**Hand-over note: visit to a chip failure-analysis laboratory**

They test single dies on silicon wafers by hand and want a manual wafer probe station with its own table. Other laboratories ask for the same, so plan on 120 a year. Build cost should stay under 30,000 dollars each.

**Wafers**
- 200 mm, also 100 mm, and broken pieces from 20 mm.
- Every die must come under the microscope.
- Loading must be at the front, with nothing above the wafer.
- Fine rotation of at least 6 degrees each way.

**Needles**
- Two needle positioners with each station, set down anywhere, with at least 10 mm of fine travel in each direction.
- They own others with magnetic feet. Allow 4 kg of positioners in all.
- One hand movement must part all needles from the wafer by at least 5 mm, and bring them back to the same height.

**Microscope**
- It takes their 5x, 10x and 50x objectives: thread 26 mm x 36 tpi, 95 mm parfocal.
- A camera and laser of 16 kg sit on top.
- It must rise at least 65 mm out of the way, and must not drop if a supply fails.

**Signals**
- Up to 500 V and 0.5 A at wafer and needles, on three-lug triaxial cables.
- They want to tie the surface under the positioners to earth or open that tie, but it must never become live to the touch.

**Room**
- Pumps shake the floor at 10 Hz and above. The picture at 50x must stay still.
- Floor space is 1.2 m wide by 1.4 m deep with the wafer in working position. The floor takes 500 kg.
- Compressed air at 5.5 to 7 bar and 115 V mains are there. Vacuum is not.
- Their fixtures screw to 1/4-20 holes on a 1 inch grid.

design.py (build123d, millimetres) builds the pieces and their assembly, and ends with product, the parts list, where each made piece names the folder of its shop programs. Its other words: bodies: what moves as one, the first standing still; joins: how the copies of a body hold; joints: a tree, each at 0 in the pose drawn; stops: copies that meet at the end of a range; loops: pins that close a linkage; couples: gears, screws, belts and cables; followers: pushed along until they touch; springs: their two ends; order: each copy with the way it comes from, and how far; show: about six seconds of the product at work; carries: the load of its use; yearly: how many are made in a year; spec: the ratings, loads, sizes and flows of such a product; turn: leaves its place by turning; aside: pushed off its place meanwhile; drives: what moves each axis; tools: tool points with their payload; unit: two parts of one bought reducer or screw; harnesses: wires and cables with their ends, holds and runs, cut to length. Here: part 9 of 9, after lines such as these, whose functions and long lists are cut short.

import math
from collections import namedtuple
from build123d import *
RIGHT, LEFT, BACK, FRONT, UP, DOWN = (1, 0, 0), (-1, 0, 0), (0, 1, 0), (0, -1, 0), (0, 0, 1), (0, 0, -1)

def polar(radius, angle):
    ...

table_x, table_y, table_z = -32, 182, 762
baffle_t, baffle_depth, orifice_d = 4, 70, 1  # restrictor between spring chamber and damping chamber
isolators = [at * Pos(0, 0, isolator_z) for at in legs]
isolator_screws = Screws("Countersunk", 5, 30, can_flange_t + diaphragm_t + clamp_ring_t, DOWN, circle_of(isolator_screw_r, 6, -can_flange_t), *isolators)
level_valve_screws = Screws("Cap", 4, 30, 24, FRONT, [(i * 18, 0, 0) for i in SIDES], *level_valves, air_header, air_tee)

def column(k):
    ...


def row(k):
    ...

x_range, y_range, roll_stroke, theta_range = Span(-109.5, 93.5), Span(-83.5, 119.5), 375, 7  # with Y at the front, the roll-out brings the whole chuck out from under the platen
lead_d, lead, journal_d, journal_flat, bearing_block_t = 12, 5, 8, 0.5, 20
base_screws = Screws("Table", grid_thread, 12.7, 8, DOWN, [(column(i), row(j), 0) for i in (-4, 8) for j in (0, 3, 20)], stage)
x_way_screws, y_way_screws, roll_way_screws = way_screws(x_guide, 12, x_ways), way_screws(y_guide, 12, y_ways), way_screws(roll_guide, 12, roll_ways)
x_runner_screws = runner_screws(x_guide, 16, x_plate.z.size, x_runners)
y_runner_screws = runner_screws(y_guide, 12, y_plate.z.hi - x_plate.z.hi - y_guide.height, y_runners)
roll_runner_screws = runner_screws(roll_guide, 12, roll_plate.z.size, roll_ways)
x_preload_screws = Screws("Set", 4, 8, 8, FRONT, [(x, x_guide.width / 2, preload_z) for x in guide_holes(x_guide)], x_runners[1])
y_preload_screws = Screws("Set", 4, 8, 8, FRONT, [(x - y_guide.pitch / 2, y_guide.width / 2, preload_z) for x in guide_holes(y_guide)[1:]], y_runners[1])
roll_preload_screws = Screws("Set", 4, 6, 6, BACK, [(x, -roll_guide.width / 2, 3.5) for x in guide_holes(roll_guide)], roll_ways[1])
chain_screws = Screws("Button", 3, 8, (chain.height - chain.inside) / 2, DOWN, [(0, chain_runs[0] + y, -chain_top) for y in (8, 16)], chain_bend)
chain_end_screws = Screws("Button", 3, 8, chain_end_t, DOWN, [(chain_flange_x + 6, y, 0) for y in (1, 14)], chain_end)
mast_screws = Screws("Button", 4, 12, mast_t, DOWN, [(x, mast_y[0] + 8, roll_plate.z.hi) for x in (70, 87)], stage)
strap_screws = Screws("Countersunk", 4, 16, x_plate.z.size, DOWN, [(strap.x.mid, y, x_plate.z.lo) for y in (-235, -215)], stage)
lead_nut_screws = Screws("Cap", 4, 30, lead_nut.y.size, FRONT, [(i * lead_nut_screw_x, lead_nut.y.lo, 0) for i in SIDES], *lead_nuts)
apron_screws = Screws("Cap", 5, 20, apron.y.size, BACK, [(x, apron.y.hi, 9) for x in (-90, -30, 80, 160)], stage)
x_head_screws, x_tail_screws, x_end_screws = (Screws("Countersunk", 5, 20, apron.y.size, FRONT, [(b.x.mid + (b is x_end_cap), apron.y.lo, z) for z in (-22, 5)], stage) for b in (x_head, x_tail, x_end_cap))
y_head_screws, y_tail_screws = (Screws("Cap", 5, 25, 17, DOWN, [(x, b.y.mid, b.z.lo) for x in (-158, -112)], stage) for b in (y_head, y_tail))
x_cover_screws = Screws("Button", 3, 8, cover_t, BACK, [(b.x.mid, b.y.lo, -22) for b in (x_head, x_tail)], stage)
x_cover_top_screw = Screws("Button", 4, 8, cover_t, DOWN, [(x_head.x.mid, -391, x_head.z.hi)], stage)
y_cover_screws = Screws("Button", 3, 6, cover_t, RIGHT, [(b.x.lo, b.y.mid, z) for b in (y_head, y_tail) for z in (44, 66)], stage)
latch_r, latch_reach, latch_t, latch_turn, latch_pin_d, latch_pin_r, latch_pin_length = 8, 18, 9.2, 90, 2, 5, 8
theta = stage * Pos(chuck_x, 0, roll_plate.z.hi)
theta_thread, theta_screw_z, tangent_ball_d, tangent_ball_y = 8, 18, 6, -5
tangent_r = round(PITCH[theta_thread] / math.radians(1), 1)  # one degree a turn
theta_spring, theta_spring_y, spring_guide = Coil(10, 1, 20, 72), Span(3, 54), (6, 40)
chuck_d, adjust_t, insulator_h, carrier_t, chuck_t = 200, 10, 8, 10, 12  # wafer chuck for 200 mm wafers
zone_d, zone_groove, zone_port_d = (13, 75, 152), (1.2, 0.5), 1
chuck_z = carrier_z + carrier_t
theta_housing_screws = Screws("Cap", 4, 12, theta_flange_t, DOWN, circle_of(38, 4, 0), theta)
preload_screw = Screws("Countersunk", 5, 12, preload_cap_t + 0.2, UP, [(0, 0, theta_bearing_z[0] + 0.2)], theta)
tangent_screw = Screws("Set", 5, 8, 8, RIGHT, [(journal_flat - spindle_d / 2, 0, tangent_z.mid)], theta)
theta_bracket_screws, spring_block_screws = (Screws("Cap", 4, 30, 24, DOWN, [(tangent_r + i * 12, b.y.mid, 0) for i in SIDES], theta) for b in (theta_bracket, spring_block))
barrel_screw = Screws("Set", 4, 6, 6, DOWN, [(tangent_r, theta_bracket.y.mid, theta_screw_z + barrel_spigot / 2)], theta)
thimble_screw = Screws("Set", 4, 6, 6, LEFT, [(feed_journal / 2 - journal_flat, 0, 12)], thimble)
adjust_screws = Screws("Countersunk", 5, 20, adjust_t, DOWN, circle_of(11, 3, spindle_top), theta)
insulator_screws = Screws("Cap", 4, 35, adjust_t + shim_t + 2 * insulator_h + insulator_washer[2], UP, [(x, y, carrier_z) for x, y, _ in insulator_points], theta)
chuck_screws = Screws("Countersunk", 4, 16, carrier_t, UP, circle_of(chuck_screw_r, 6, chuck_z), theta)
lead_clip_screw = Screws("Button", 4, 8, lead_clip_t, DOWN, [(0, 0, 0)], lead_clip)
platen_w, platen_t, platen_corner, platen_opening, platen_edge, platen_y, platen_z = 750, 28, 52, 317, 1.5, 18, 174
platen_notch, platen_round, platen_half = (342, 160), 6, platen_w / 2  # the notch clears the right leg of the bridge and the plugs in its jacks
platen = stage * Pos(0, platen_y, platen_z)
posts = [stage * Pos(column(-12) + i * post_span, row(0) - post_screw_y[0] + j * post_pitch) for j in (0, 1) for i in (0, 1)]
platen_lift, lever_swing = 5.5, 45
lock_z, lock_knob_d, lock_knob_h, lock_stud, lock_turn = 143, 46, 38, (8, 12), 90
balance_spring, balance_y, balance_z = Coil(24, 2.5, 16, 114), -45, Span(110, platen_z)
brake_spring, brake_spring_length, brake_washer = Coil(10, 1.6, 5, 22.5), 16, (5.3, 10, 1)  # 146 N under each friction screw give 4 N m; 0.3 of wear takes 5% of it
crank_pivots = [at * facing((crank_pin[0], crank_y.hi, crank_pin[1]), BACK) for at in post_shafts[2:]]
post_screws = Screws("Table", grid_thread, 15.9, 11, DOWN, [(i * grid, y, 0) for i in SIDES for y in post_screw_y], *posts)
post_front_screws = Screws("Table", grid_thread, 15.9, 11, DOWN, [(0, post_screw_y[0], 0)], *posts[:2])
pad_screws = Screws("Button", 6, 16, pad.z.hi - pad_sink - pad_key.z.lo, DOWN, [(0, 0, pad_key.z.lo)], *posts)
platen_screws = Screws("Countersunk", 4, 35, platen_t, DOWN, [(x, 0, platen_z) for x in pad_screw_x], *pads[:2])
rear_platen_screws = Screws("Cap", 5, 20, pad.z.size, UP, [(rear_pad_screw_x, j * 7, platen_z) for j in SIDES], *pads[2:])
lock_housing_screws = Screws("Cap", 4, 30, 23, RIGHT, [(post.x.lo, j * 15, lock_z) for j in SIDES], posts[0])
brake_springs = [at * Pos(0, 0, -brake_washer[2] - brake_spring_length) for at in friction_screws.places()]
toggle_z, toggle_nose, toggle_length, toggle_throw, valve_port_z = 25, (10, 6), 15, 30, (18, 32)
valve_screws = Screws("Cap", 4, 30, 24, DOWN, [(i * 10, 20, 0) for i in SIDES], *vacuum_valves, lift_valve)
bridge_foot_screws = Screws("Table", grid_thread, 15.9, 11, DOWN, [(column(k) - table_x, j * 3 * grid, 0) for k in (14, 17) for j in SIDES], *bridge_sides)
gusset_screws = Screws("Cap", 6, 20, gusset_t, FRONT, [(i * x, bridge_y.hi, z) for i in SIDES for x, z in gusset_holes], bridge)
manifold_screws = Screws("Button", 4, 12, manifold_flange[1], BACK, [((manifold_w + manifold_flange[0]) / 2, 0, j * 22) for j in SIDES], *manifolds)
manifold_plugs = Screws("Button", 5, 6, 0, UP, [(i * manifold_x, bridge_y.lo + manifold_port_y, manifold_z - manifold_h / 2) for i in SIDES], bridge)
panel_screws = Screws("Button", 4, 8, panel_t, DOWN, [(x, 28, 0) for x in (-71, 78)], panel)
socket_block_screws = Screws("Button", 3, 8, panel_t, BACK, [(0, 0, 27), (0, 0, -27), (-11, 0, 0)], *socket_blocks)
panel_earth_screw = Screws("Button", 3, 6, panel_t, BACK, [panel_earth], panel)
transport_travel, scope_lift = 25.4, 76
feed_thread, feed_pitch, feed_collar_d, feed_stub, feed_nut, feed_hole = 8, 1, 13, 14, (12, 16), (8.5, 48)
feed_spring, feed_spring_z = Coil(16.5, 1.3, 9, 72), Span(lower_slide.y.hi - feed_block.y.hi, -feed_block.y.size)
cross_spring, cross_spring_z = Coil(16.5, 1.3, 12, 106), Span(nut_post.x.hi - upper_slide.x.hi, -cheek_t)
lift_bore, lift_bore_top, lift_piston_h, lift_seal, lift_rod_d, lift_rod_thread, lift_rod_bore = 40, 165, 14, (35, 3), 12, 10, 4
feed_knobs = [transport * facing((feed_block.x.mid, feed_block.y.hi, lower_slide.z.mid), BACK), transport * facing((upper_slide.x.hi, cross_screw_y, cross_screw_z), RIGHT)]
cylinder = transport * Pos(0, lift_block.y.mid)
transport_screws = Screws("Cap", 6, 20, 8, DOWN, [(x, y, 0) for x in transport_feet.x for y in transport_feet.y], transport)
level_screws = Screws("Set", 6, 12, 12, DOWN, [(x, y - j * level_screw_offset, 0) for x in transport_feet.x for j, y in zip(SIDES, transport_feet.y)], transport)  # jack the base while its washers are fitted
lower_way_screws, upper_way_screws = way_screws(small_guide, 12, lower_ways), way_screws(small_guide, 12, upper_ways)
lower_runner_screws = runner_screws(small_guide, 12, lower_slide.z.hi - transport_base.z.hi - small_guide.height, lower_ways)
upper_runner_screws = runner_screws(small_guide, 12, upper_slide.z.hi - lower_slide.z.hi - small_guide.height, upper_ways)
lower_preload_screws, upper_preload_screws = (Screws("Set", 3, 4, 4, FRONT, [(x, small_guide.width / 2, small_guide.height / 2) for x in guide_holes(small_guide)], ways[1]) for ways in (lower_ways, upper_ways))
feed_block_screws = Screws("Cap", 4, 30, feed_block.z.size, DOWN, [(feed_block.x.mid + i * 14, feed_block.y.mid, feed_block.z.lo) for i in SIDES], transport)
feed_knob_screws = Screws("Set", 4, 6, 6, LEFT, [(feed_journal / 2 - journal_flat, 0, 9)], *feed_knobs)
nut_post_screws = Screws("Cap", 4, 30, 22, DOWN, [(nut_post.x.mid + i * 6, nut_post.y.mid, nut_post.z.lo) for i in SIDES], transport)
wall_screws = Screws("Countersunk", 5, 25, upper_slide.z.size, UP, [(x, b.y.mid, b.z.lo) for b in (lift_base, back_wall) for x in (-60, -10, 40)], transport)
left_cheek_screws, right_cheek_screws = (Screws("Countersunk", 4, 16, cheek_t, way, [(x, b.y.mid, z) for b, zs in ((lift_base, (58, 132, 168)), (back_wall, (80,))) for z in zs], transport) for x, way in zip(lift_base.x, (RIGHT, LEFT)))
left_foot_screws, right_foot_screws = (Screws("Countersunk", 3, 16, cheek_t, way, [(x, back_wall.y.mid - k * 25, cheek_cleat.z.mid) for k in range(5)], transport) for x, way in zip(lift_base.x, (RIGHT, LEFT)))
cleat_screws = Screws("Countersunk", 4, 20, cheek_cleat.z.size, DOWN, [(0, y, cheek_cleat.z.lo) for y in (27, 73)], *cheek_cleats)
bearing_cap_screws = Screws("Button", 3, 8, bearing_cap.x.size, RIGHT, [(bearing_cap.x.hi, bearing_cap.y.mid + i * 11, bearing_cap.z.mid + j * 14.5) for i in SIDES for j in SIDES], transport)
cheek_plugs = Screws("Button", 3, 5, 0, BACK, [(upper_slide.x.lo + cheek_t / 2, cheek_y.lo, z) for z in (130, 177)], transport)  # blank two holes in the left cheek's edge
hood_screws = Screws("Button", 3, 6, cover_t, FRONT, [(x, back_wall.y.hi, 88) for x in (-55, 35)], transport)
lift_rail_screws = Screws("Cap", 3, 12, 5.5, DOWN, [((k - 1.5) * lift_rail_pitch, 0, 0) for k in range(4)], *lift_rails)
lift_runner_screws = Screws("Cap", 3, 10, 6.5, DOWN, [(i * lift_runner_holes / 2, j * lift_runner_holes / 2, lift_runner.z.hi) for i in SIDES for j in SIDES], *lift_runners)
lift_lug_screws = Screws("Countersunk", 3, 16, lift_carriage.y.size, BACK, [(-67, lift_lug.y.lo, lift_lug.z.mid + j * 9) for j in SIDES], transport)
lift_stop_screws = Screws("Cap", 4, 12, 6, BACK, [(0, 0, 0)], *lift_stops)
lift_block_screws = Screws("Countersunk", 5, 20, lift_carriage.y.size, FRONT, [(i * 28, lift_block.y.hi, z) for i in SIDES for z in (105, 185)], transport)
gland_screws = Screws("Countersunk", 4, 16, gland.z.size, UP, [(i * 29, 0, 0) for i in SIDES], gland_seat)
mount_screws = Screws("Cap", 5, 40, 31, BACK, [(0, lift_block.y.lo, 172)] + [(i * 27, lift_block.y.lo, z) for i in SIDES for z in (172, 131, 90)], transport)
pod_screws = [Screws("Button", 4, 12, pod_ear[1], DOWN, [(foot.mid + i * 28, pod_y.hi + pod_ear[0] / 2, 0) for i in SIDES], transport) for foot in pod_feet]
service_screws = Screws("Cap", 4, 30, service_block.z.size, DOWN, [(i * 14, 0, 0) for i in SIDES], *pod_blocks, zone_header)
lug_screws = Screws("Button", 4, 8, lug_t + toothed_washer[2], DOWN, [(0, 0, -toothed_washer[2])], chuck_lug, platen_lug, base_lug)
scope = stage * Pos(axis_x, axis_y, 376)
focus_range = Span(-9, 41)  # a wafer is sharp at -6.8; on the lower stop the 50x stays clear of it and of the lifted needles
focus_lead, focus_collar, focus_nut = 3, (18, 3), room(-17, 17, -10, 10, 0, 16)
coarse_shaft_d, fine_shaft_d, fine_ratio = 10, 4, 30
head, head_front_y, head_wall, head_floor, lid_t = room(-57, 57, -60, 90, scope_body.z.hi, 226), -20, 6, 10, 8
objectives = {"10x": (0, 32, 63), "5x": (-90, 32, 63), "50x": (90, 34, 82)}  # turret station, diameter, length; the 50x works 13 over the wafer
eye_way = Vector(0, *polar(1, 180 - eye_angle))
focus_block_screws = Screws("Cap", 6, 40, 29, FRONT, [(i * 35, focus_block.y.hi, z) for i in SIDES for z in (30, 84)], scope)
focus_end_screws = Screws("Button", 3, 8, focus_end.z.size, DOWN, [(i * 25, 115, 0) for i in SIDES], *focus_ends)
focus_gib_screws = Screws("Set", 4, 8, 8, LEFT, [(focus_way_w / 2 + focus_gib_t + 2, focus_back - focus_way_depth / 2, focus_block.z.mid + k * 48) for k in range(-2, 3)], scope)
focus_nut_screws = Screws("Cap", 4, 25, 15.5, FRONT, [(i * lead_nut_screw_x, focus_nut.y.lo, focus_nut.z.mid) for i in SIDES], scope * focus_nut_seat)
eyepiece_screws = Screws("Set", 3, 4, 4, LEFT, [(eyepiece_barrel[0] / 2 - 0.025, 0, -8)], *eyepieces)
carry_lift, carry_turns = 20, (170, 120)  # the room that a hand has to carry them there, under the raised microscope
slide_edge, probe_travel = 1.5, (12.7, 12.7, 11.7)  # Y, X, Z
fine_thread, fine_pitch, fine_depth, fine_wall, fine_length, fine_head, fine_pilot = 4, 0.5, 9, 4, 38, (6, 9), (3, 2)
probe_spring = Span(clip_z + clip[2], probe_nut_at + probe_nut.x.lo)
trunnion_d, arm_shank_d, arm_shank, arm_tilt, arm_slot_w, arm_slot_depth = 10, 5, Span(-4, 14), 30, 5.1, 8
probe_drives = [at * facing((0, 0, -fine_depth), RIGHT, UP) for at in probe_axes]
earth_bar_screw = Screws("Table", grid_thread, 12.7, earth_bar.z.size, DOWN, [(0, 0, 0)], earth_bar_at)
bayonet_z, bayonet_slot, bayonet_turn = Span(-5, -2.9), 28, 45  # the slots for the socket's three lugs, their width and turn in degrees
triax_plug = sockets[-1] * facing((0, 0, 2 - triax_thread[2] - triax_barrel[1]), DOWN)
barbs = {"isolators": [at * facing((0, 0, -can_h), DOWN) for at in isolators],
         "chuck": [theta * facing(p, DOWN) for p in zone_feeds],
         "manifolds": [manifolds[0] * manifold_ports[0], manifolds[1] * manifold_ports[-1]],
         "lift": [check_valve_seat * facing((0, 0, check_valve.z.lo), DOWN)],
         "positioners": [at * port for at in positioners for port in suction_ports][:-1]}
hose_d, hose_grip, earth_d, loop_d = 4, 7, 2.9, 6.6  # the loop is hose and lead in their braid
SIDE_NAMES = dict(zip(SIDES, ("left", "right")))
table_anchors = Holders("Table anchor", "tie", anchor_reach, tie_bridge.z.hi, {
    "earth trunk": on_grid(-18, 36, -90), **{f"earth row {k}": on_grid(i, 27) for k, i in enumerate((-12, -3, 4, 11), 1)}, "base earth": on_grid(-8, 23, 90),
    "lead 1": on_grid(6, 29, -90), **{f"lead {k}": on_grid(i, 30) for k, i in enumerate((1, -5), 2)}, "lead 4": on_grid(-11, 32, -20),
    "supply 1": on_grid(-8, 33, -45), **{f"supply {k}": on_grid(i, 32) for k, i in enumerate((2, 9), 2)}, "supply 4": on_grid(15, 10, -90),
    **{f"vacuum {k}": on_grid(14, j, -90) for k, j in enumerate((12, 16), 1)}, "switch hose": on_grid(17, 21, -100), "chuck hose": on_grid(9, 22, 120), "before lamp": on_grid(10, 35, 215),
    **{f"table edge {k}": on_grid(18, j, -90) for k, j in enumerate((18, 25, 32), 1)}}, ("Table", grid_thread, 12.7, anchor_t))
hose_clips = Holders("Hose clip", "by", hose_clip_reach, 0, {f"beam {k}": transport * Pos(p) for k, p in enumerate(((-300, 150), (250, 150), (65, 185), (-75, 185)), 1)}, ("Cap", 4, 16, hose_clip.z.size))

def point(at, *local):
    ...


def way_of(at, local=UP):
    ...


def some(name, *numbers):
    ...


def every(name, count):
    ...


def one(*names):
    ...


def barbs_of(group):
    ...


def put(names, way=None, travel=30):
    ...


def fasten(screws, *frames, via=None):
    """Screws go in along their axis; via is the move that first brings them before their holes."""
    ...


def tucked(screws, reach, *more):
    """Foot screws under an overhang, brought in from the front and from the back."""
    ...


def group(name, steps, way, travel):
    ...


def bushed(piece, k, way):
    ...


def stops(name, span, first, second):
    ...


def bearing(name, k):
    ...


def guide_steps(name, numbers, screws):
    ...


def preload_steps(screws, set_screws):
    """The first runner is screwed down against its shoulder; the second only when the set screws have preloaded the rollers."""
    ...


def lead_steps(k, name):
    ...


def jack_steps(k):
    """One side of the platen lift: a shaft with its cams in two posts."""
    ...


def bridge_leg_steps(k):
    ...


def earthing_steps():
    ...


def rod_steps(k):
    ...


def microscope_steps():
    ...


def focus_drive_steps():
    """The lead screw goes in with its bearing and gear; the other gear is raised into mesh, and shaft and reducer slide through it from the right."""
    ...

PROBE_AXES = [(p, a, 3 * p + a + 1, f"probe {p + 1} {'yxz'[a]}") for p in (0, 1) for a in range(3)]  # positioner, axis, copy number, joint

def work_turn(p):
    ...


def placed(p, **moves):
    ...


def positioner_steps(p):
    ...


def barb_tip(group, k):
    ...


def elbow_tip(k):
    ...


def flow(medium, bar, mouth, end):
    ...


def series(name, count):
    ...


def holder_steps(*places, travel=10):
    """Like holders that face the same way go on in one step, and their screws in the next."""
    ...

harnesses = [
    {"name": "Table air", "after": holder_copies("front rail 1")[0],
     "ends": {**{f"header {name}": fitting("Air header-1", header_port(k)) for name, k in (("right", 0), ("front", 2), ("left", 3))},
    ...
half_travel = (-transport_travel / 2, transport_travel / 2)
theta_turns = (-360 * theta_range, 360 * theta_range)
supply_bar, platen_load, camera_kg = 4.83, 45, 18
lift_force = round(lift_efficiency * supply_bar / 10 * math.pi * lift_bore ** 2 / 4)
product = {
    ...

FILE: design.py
    "stops": [
        *stops("x", x_range, "X lead nut-1", "X lead screw-1"), *stops("y", y_range, "Y lead nut-1", "Y lead screw-1"), *stops("roll-out", (0, roll_stroke), "Roll out plate-1", "Stop pin-2"),
        *stops("latch", (0, latch_turn), "Latch-1", "Latch pin-1"), *stops("lever", (0, lever_swing), "Lever-1", "Lever guard-1"), *stops("platen lock", [lock_turn], "Lock knob-1", "Lock pad-1"),
        *stops("theta knob", theta_turns[:1], "Theta screw-1", "Theta barrel-1"), *stops("theta knob", theta_turns[1:], "Thimble-1", "Theta barrel-1"),
        *stops("scope y", half_travel[:1], "Lower slide-1", "Stop pin-3"), *stops("scope y", half_travel[1:], "Feed nut-1", "Transport Y screw-1"),
        *stops("scope x", half_travel[:1], "Transport X screw-1", "Nut post-1"), *stops("scope x", half_travel[1:], "Stop nut-1", "Nut post-1"),
        *stops("scope lift", [0], "Lift lug-1", "Lift stop-1"), *stops("scope lift", [scope_lift], "Lift lug-1", "Lift stop-2"),
        *stops("focus", focus_range, "Focus lead nut-1", "Focus lead screw-1"),
        *[stop for p, a, k, name in PROBE_AXES for stop in stops(name, (-probe_travel[a] / 2, probe_travel[a] / 2), f"Positioner nut-{k}", f"Positioner {('base', 'Y slide', 'X slide')[a]}-{p + 1}")],
        *[stop for k in (1, 2) for stop in stops(f"arm {k}", (0, arm_tilt), f"Probe arm-{k}", f"Arm clamp-{k}")],
    ],
    "loops": [{"between": ["tie link", "right shaft"], "at": point(crank_pivots[1]), "axis": list(BACK)}],
    "couples": [
        *[{"follows": f"{a} knob", "drive": a, "ratio": 360 / lead, "between": one(f"{a.upper()} lead screw", f"{a.upper()} lead nut"), "unit": True} for a in "xy"],
        {"follows": "scope y knob", "drive": "scope y", "ratio": 360 / feed_pitch, "between": one("Transport Y screw", "Feed nut")},
        {"follows": "scope x knob", "drive": "scope x", "ratio": 360 / feed_pitch, "between": one("Transport X screw", "Nut post")},
        {"follows": "focus screw", "drive": "focus", "ratio": 360 / focus_lead, "between": one("Focus lead screw", "Focus lead nut"), "unit": True},
        {"follows": "coarse knob", "drive": "focus screw", "ratio": 1, "between": every("Focus gear", 2)},
        {"follows": "fine knob", "drive": "coarse knob", "ratio": fine_ratio - 1, "between": one("Reducer input", "Reducer output"), "unit": True},
        *[{"follows": f"{name} screw", "drive": name, "ratio": 360 / fine_pitch, "between": [f"Positioner screw-{k}", f"Positioner nut-{k}"]} for _, _, k, name in PROBE_AXES],
        *[{"follows": f"{name} knob", "drive": f"{name} screw", "ratio": 1, "between": [f"Knob gear-{p + 1}", f"Screw gear-{p + 1}"]} for p, _, _, name in PROBE_AXES[::3]],
    ],
    "followers": [
        {"joint": "platen", "between": ["Cam roller-1", "Cam-1"], "toward": -1},  # all four rollers ride on their cams alike
        {"joint": "theta", "between": ["Tangent ball-1", "Theta anvil-1"], "toward": -1},
        {"joint": "detent", "between": ["Detent ball-1", "Detent ring-1"], "toward": -1},
    ],
    "springs": [
        {"copy": "Theta spring-1", "from": ["theta", point(theta, tangent_r, theta_spring_y.lo, theta_screw_z)], "to": ["roll-out", point(theta, tangent_r, theta_spring_y.hi, theta_screw_z)]},
        *[{"copy": f"Balance spring-{k + 1}", "from": ["frame", point(at, 0, balance_y, balance_z.lo)], "to": ["platen", point(at, 0, balance_y, balance_z.hi)]} for k, at in enumerate(posts)],
        *[{"copy": f"Brake spring-{k + 1}", "from": ["frame", point(at)], "to": ["frame", point(at, 0, 0, brake_spring_length)]} for k, at in enumerate(brake_springs)],
        {"copy": "Transport Y spring-1", "from": ["scope y", point(feed_knobs[0], 0, 0, feed_spring_z.lo)], "to": ["frame", point(feed_knobs[0], 0, 0, feed_spring_z.hi)]},
        {"copy": "Transport X spring-1", "from": ["scope y", point(feed_knobs[1], 0, 0, cross_spring_z.lo)], "to": ["scope x", point(feed_knobs[1], 0, 0, cross_spring_z.hi)]},
        *[{"copy": f"Positioner spring-{k}", "from": [f"{name} screw", point(probe_drives[k - 1], 0, 0, probe_spring.lo)], "to": [name, point(probe_drives[k - 1], 0, 0, probe_spring.hi)]} for _, _, k, name in PROBE_AXES],
    ],
    "drives": [{"joint": "scope lift", "by": ["Lift cylinder-1", "Lift rod-1"], "rated": lift_force, "peak": lift_force, "speed": 40, "brake": True}],  # the check valve in the rod is its brake: it holds if the air fails or a hose comes off
    "tools": [{"on": "Chuck-1", "at": point(theta, 0, 0, chuck_z + chuck_t), "payload_kg": 1},
              {"on": "Head lid-1", "at": point(scope, 0, 0, head.z.hi + lid_t), "payload_kg": camera_kg}],  # camera and laser: with the microscope, the mount's rated 32 kg
    "carries": [{"on": ["Platen-1"], "newtons": platen_load}],
    # Mains, 115 V, unplugged: an earthed cord of 3 x AWG18, 1.9 m, with a 5-15P plug to each of the illuminator (150 W, 1.3 A, C13 coupler) and the vacuum pump (15 W, 0.2 A, fixed in its bush);
    #   each unit has its own fuse and switch. A P-clip on the frame takes the pull on each cord, and a slack loop leads on to the floating top.
    # Light: illuminator, fibre light guide, lamp tube of the microscope. A P-clip on the right leg leaves it the slack for lift, focus and transport.
    # Air, 483 kPa, 0.1 l/s, from the shop at the air header: three level valves and from them the four isolators; air valve, restrictor, check valve and lift cylinder.
    #   Switched down, the air valve vents that line and feeds the check valve's pilot.
    # Vacuum, 400 mm Hg: pump, header, both manifolds; from the left one to the positioners' bases in turn; from the right one through the vacuum valve and the zone valves to the chuck.
    #   Two loose hoses of 1.8 m, for positioners set further off, lie in the box and are left off here.
    # Earth, AWG16, no working current: the building's earth ends at the earth bar, which is screwed to the bare table top. From it one wire each, with a ferrule, to the mat's snap and to a ring
    #   on the stage base, the pump's stud, the link's earth post, the connector panel and each strip of earth jacks, which earth the bridge. Each ring lies on a toothed washer, on a spot masked from the coat.
    #   The platen stands on insulating pads, and reaches earth through the ground link alone.
    # Signal, 1000 V or 1 A at most: the chuck, which stands on PEEK, by low-noise coax to the back of the last triaxial socket; its screen ends on the plug's guard contact, and is cut back 10 and sleeved at the chuck.
    #   Each needle through its arm to the probe jack, which a loose test lead links to the front of a socket. The test leads belong to the measuring instrument and are left off
    "harnesses": harnesses,
    "order": [
        put("Leg-1"), put(one("Upper cross rail", "Lower cross rail"), RIGHT), put("Leg-2", RIGHT), put(every("Upper side rail", 2) + every("Lower side rail", 2), BACK),
        put(some("Leg", 3, 4), BACK), put(["Upper cross rail-2", "Lower cross rail-2"], BACK, 120), put(every("Brace", 4), UP, 90),
        put(every("Sole plate", 4), UP, 630), put(every("Leg cap", 4), UP), *[step for k in (1, 2, 3, 4) for step in group(f"glide {k}", [put(f"Glide-{k}"), put(f"Glide nut-{k}", UP)], DOWN, 45)],
        *[{"put": some("Grommet", k, k + 1), "path": [[0, 30 * j, 0], [900, 0, 0]]} for k, j in ((1, 1), (3, -1))],
        *[step for k in (1, 2, 3, 4) for step in group(f"isolator {k}", [put(f"Isolator can-{k}"), put(f"Baffle-{k}", UP, 80), put(f"Hose barb-{k}", DOWN)], UP, 200)],
        put(every("Diaphragm", 4), UP), put(every("Isolator piston", 4), UP), put(every("Clamp ring", 4), UP), fasten(isolator_screws),
        put(one("Level valve", "Air tee"), BACK), fasten(level_valve_screws, 0, 4, via=(0, 0, 120)), put([*some("Level valve", 2, 3), "Air header-1"], UP, 120), fasten(level_valve_screws, 1, 2, 3, via=(0, 0, 120)),
        *holder_steps(*series("rear rail", 5), *series("side rail", 4), *series("front rail", 4), *series("leg", 4), travel=100),
        *group("table top", [put("Bottom skin-1"), put("Honeycomb core-1", UP), put(every("Front band", 2) + every("Side band", 2), UP, 100), put(every("Corner cap", 4), UP, 100), put("Top skin-1", UP)], UP, 50),
        put("Mat-1", UP), put("Mat stud-1", UP), put(every("Edge guard", 2), UP), put("Earth bar-1", UP), fasten(earth_bar_screw), *holder_steps(*table_anchors.places, *series("side band", 4), "behind mat", "rear band", "behind lamp"), put("Mat snap-1", UP),

        put("Stage base-1", UP), fasten(base_screws), put("Toothed lock washer-7", BACK), put("Cable lug-7", BACK), fasten(lug_screws, 2), put("X stop pin-1", UP), *guide_steps("X", (1, 2), x_way_screws),
        *group("x carriage", [put("X carriage-1"), put("Stop pin-1", UP), *holder_steps("spare"), put("Drive strap-1", DOWN), fasten(strap_screws)], UP, 30), *preload_steps(x_runner_screws, fasten(x_preload_screws)),
        {"group": "x drive", "steps": [*lead_steps(0, "X"), put("Apron-1", BACK), put("X end cap-1", FRONT), fasten(x_head_screws), fasten(x_tail_screws), fasten(x_end_screws)]},
        {"put": ["@x drive"], "path": [[0, 0, -10], [0, -90, 0]]},
        fasten(apron_screws), fasten(lead_nut_screws, 0),
        put("X cover-1", FRONT, 80), fasten(x_cover_screws), fasten(x_cover_top_screw), put(one("Hole plug", "Rating plate"), FRONT), put("Name plate-1", UP),
        *guide_steps("Y", (1, 2), y_way_screws),
        *group("y carriage", [put("Y carriage-1"), put("Stop pin-2", UP), put("Latch pin-1", FRONT)], UP, 30), *preload_steps(y_runner_screws, put(y_preload_screws.names(), RIGHT, 45)),
        *group("y drive", lead_steps(1, "Y"), UP, 50), fasten(y_head_screws), fasten(y_tail_screws), fasten(lead_nut_screws, 1), put("Y cover-1", UP, 60), fasten(y_cover_screws),
        *guide_steps("Roll out", (1, 2), roll_way_screws), put("Roll out plate-1", UP), fasten(roll_runner_screws), fasten(roll_preload_screws),
        put("Chain mast-1", UP), fasten(mast_screws), put(one("Drag chain", "Chain end"), UP, 120), {"put": chain_screws.names(), "path": [[0, 0, 25], [60, 0, 0]]}, fasten(chain_end_screws),
        put("Clip post-1", BACK), *holder_steps("chain foot", "mast", "plate"),
        put("Latch-1", FRONT), put("Wave washer-1", FRONT), put("Pivot screw-1", FRONT),
        *group("theta bearing", [put("Theta housing-1"), put(bearing("Theta", 1), DOWN), put("Theta sleeve-1", UP), put(bearing("Theta", 2), UP), put("Theta spindle-1", UP), put("Preload cap-1", DOWN), fasten(preload_screw)], UP, 30),
        fasten(theta_housing_screws), *group("tangent arm", [put("Tangent arm-1"), put("Tangent ball-1", FRONT)], UP, 40), fasten(tangent_screw),
        *group("theta micrometer", [put("Theta bracket-1"), put("Theta barrel-1", FRONT), fasten(barrel_screw), put("Feed bush-1", FRONT), *group("theta screw", [put("Theta screw-1"), put("Theta anvil-1", BACK)], BACK, 160), put("Thimble-1", FRONT, 50), fasten(thimble_screw)], FRONT, 30), fasten(theta_bracket_screws),
        *group("theta spring", [put("Spring block-1"), put("Spring guide-1", FRONT), put("Theta spring-1", FRONT, 45)], BACK, 30), fasten(spring_block_screws),
        *[put([f"Vacuum valve-{k}", f"Vacuum toggle-{k}"], UP) for k in (1, 2, 3)], fasten(valve_screws, 0, 1, 2), put("Zone header-1", UP), fasten(service_screws, 2),
        put("Adjustment plate-1", UP), fasten(adjust_screws), put(["Lead clip-1", *every("Chuck shim", 3)], UP), fasten(lead_clip_screw), put(every("Insulator", 3), UP),
        *group("chuck", [put("Chuck carrier-1"), put(one("Inner zone seal", "Middle zone seal", "Outer zone seal"), UP), put("Chuck-1", UP), fasten(chuck_screws), put(barbs_of("chuck"), DOWN),
                         put("Toothed lock washer-1", DOWN), put("Cable lug-1", DOWN), fasten(lug_screws, 0)], UP, 30),
        put(some("Insulator", 4, 5, 6), DOWN, 10), put(every("Insulator washer", 3), DOWN, 10),
        *[{"put": [name], "path": [[0, 0, -insulator_screws.length - 2], via]} for name, via in zip(insulator_screws.names(), ([300, 0, 0], [-300, 0, 0], [0, -400, 0]))],

        *jack_steps(0), *jack_steps(1), *tucked(post_screws, 40, [0, 0, 200]), fasten(post_front_screws), put("Tie link-1", BACK), put(some("Pivot screw", 2, 3), BACK),
        put("Lock housing-1", LEFT), fasten(lock_housing_screws), put(every("Ball bush", 4), UP, 90), *[step for k in (1, 2, 3, 4) for step in rod_steps(k)],
        put(one("Lock pad", "Platen pad") + every("Rear pad", 2), UP, 45), fasten(pad_screws), put("Lock knob-1", LEFT),
        put(["Vacuum valve-4", "Vacuum toggle-4"], RIGHT), put(one("Air valve", "Air toggle"), RIGHT), fasten(valve_screws, 3, 4), put("Silencer-1", FRONT),

        *group("bridge", [put("Beam-1"), *bridge_leg_steps(0), *bridge_leg_steps(1), *earthing_steps()], UP, 30),
        *tucked(bridge_foot_screws, 800), put(every("Gusset", 2), BACK), fasten(gusset_screws),
        *holder_steps(*(place for side in SIDE_NAMES.values() for place in (f"{side} leg", *series(f"{side} gusset", 3))), "under beam", *series("left foot", 3), "right foot", "below link", *series("riser", 3), "behind panel"),
        put(every("Manifold", 2), FRONT, 5), fasten(manifold_screws), fasten(manifold_plugs), put(every("Hose elbow", 2), UP, 10),
        *[put([barbs_of("manifolds")[k], *every("Shut coupling", 8)[4 * k:4 * k + 4]], way_of(barbs["manifolds"][k]), 10) for k in (0, 1)],
        put(one("Lift restrictor", "Vacuum header"), UP), fasten(service_screws, 0, 1), *holder_steps(*hose_clips.places),
        *group("connector panel", [put("Connector panel-1"), put(every("Socket block", 4), BACK), fasten(socket_block_screws), fasten(panel_earth_screw), *(put(name, BACK, 10) for name in one("Panel lock washer", "Panel lug", "Panel nut")),
                                   put(every("Triax socket", 8), FRONT, 35), put(every("Triax nut", 8), BACK)], UP, 30),
        fasten(panel_screws), {**put("Triax plug-1", BACK), "turn": {"at": point(triax_plug), "axis": way_of(triax_plug), "angle": bayonet_turn}}, *holder_steps("loop moving", "loop fixed"),
        *group("pump", [put("Vacuum pump-1"), put(every("Pump foot", 4), DOWN)], UP, 30), *(put(name, LEFT, 10) for name in ("Toothed lock washer-8", "Cable lug-8", "Post nut-3")),
        put(every("Spring cup", 4), UP, 65), put(every("Balance spring", 4), UP, 60), {"put": ["Platen-1"], "path": [[0, 0, balance_spring.free - balance_z.size + 10], [0, -800, 0]]}, fasten(platen_screws), fasten(rear_platen_screws, via=(0, 500, 0)), put("Toothed lock washer-2", BACK), put("Cable lug-2", BACK), fasten(lug_screws, 1),

        put(every("Level washer", 4), UP), put("Transport base-1", UP), fasten(transport_screws), fasten(level_screws), put("Stop pin-3", UP), *guide_steps("Transport", (1, 2), lower_way_screws),
        put("Lower slide-1", UP), *preload_steps(lower_runner_screws, put(lower_preload_screws.names(), RIGHT, 45)), put("Feed nut-1", BACK), put("Transport Y screw-1", BACK, 40), put("Transport Y spring-1", BACK, 70),
        *bushed("Feed block", 2, BACK), fasten(feed_block_screws), put("Transport knob-1", BACK), fasten(feed_knob_screws, 0), *guide_steps("Transport", (3, 4), upper_way_screws),
        *group("upper slide", [put("Upper slide-1"), put(one("Lift base", "Back wall"), UP), fasten(wall_screws)], UP, 30),
        *preload_steps(upper_runner_screws, put(upper_preload_screws.names(), BACK)), put(every("Cheek cleat", 2), UP), fasten(cleat_screws),
        put(every("Lift stop", 2), FRONT), fasten(lift_stop_screws),
        *group("air lift", [put("Lift cylinder-1"), *group("piston", [put("Lift rod-1"), put("Lift piston-1", UP), put("Piston seal-1", UP)], DOWN, 110), put("Lift gland-1", DOWN, 50), fasten(gland_screws),
                            put("Lift carriage-1", BACK), fasten(lift_block_screws), put("Lift lug-1", BACK), fasten(lift_lug_screws),
                            *[put([f"Lift rail-{k}", f"Lift runner-{k}"], BACK) for k in (1, 2, 3)], put([name for k, name in enumerate(lift_rail_screws.names()) if k % 4 < 2], BACK),
                            {**put([name for k, name in enumerate(lift_rail_screws.names()) if k % 4 > 1], BACK), "aside": {name: [0, 0, -scope_lift] for name in every("Lift runner", 3)}}], UP, 30),
        fasten(lift_runner_screws), put("Lift rod nut-1", DOWN, 12), put("Lift check valve-1", DOWN, 10), put(barbs_of("lift"), DOWN, 10), *holder_steps("supply rail"),
        put("Nut post-1", UP), fasten(nut_post_screws), put("Transport X screw-1", RIGHT, 110), put("Stop nut-1", LEFT, 60), put("Stop nut-2", LEFT, 60), put("Transport X spring-1", RIGHT, 90),
        *bushed("Left cheek", 3, LEFT), fasten(left_cheek_screws), *bushed("Right cheek", 4, RIGHT), fasten(right_cheek_screws),

        fasten(left_foot_screws), fasten(right_foot_screws), fasten(cheek_plugs),
        put("Bearing cap-1", LEFT), fasten(bearing_cap_screws), put("Transport knob-2", RIGHT), fasten(feed_knob_screws, 1), put("Hood-1", BACK, 140), fasten(hood_screws),
        put(one("Left pod", "Right pod"), UP), *map(fasten, pod_screws), put("Mount plate-1", FRONT), fasten(mount_screws),

        *group("focus block", [put("Focus block-1"), put("Focus end plate-1", DOWN), fasten(focus_end_screws, 0), *focus_drive_steps(), *microscope_steps(), put("Focus gib-1", UP, 240), put(focus_gib_screws.names(), RIGHT),
                               put("Focus end plate-2", UP), fasten(focus_end_screws, 1), put(focus_nut_screws.names(), BACK, 55)], FRONT, 30), fasten(focus_block_screws),
        put(every("Eyepiece", 2), eye_way), fasten(eyepiece_screws, 0), fasten(eyepiece_screws, 1),

        *positioner_steps(0), *positioner_steps(1), put(one("Illuminator", "Illuminator fan cover"), UP),
        put("Lamp coupler-1", LEFT), put(every("Mains plug", 2), BACK, 100), *holder_steps("pump cord", "lamp cord", "guide"), put("Banana plug-1", FRONT), put("Test plug-1", UP, 10),
    ],
    "show": [
        {"move": {"lever": lever_swing, "lift switch": toggle_throw, "scope lift": scope_lift, "latch": latch_turn, **placed(1, slide=carry_lift)}, "seconds": 0.8},
        {"move": {"roll-out": roll_stroke, "y": y_range.lo, "turret": 90, **placed(1, turn=work_turn(1))}, "seconds": 0.9},
        {"move": {"vacuum switch": toggle_throw, **placed(1), **placed(0, slide=carry_lift)}, "seconds": 0.4},
        {"move": {"roll-out": 0, "y": 0, "turret": 0, **placed(0, turn=work_turn(0))}, "seconds": 0.9},
        {"move": {"latch": 0, "theta knob": 1440, "x": -100, "focus": 20, **placed(0), "arm 1": arm_tilt, "arm 2": arm_tilt}, "seconds": 0.9},
        {"move": {"lift switch": 0, "scope lift": 0, "x": 50, "y": 60, "scope x": -11, "scope y": 8, "probe 1 x": -4, "probe 2 x": 4, "probe 1 z": -2, "probe 2 z": -2}, "seconds": 1},
        {"move": {"lever": 0, "scope x": 0, "scope y": 0, "focus": -6.8, "probe 1 x": 0, "probe 1 y": -3.4, "probe 2 x": 0, "probe 2 y": -3.4}, "seconds": 0.7},
        {"move": {"probe 1 z": 0, "probe 2 z": 0}, "seconds": 0.3},
        {"move": {"turret": -objectives["50x"][0]}, "seconds": 0.4},
        {"move": {"lever": lever_swing}, "seconds": 0.3},
        {"move": {"x": 25}, "seconds": 0.3},
        {"move": {"lever": 0}, "seconds": 0.3},
    ],
    "spec": {"grams": 400000,
             "wafer": 200, "volts": 115, "watts": 165, "bar": supply_bar, "range_c": [18, 28],
             "work": [{"drive": "lever", "by": "hand", "out": "platen", "travel": platen_lift, "newtons": platen_load}],
             "loads": [{"on": "Head lid-1", "newtons": round(9.81 * camera_kg), "way": list(DOWN), "at": point(scope, 0, 0, head.z.hi + lid_t)},
                       {"on": "Platen-1", "newtons": platen_load, "way": list(RIGHT), "at": point(platen, -platen_half, 0, platen_t / 2)},
                       {"in": "Lift cylinder-1", "bar": supply_bar}, {"in": "Isolator can-1", "bar": supply_bar}],
             "flows": [flow("air", supply_bar, barb_tip("lift", 0), point(cylinder, 10, 0, lift_bore_top - 3)),
                       flow("air", 1.5, barb_tip("isolators", 0), point(isolators[0], 0, 0, -baffle_depth / 2)),
                       *[flow("vacuum", -0.53, barb_tip("chuck", k), point(theta, *polar(d / 2, 45), chuck_z + chuck_t - 2)) for k, d in enumerate(zone_d)],
                       *[flow("vacuum", -0.53, elbow_tip(k), point(barb_tip("manifolds", k), 0, 0, -2)) for k in (0, 1)],
                       flow("vacuum", -0.53, barb_tip("positioners", 0) * Pos(0, 0, -hose_grip), point(barb_tip("positioners", 1), 0, 0, -hose_grip - 2))],
             "mates": [["Chuck-1", "wafer chuck 200", point(theta, 0, 0, chuck_z + chuck_t), list(UP)], ["Top skin-1", "table holes 1/4-20", [column(17), row(2), table_z], list(UP)]]},
}
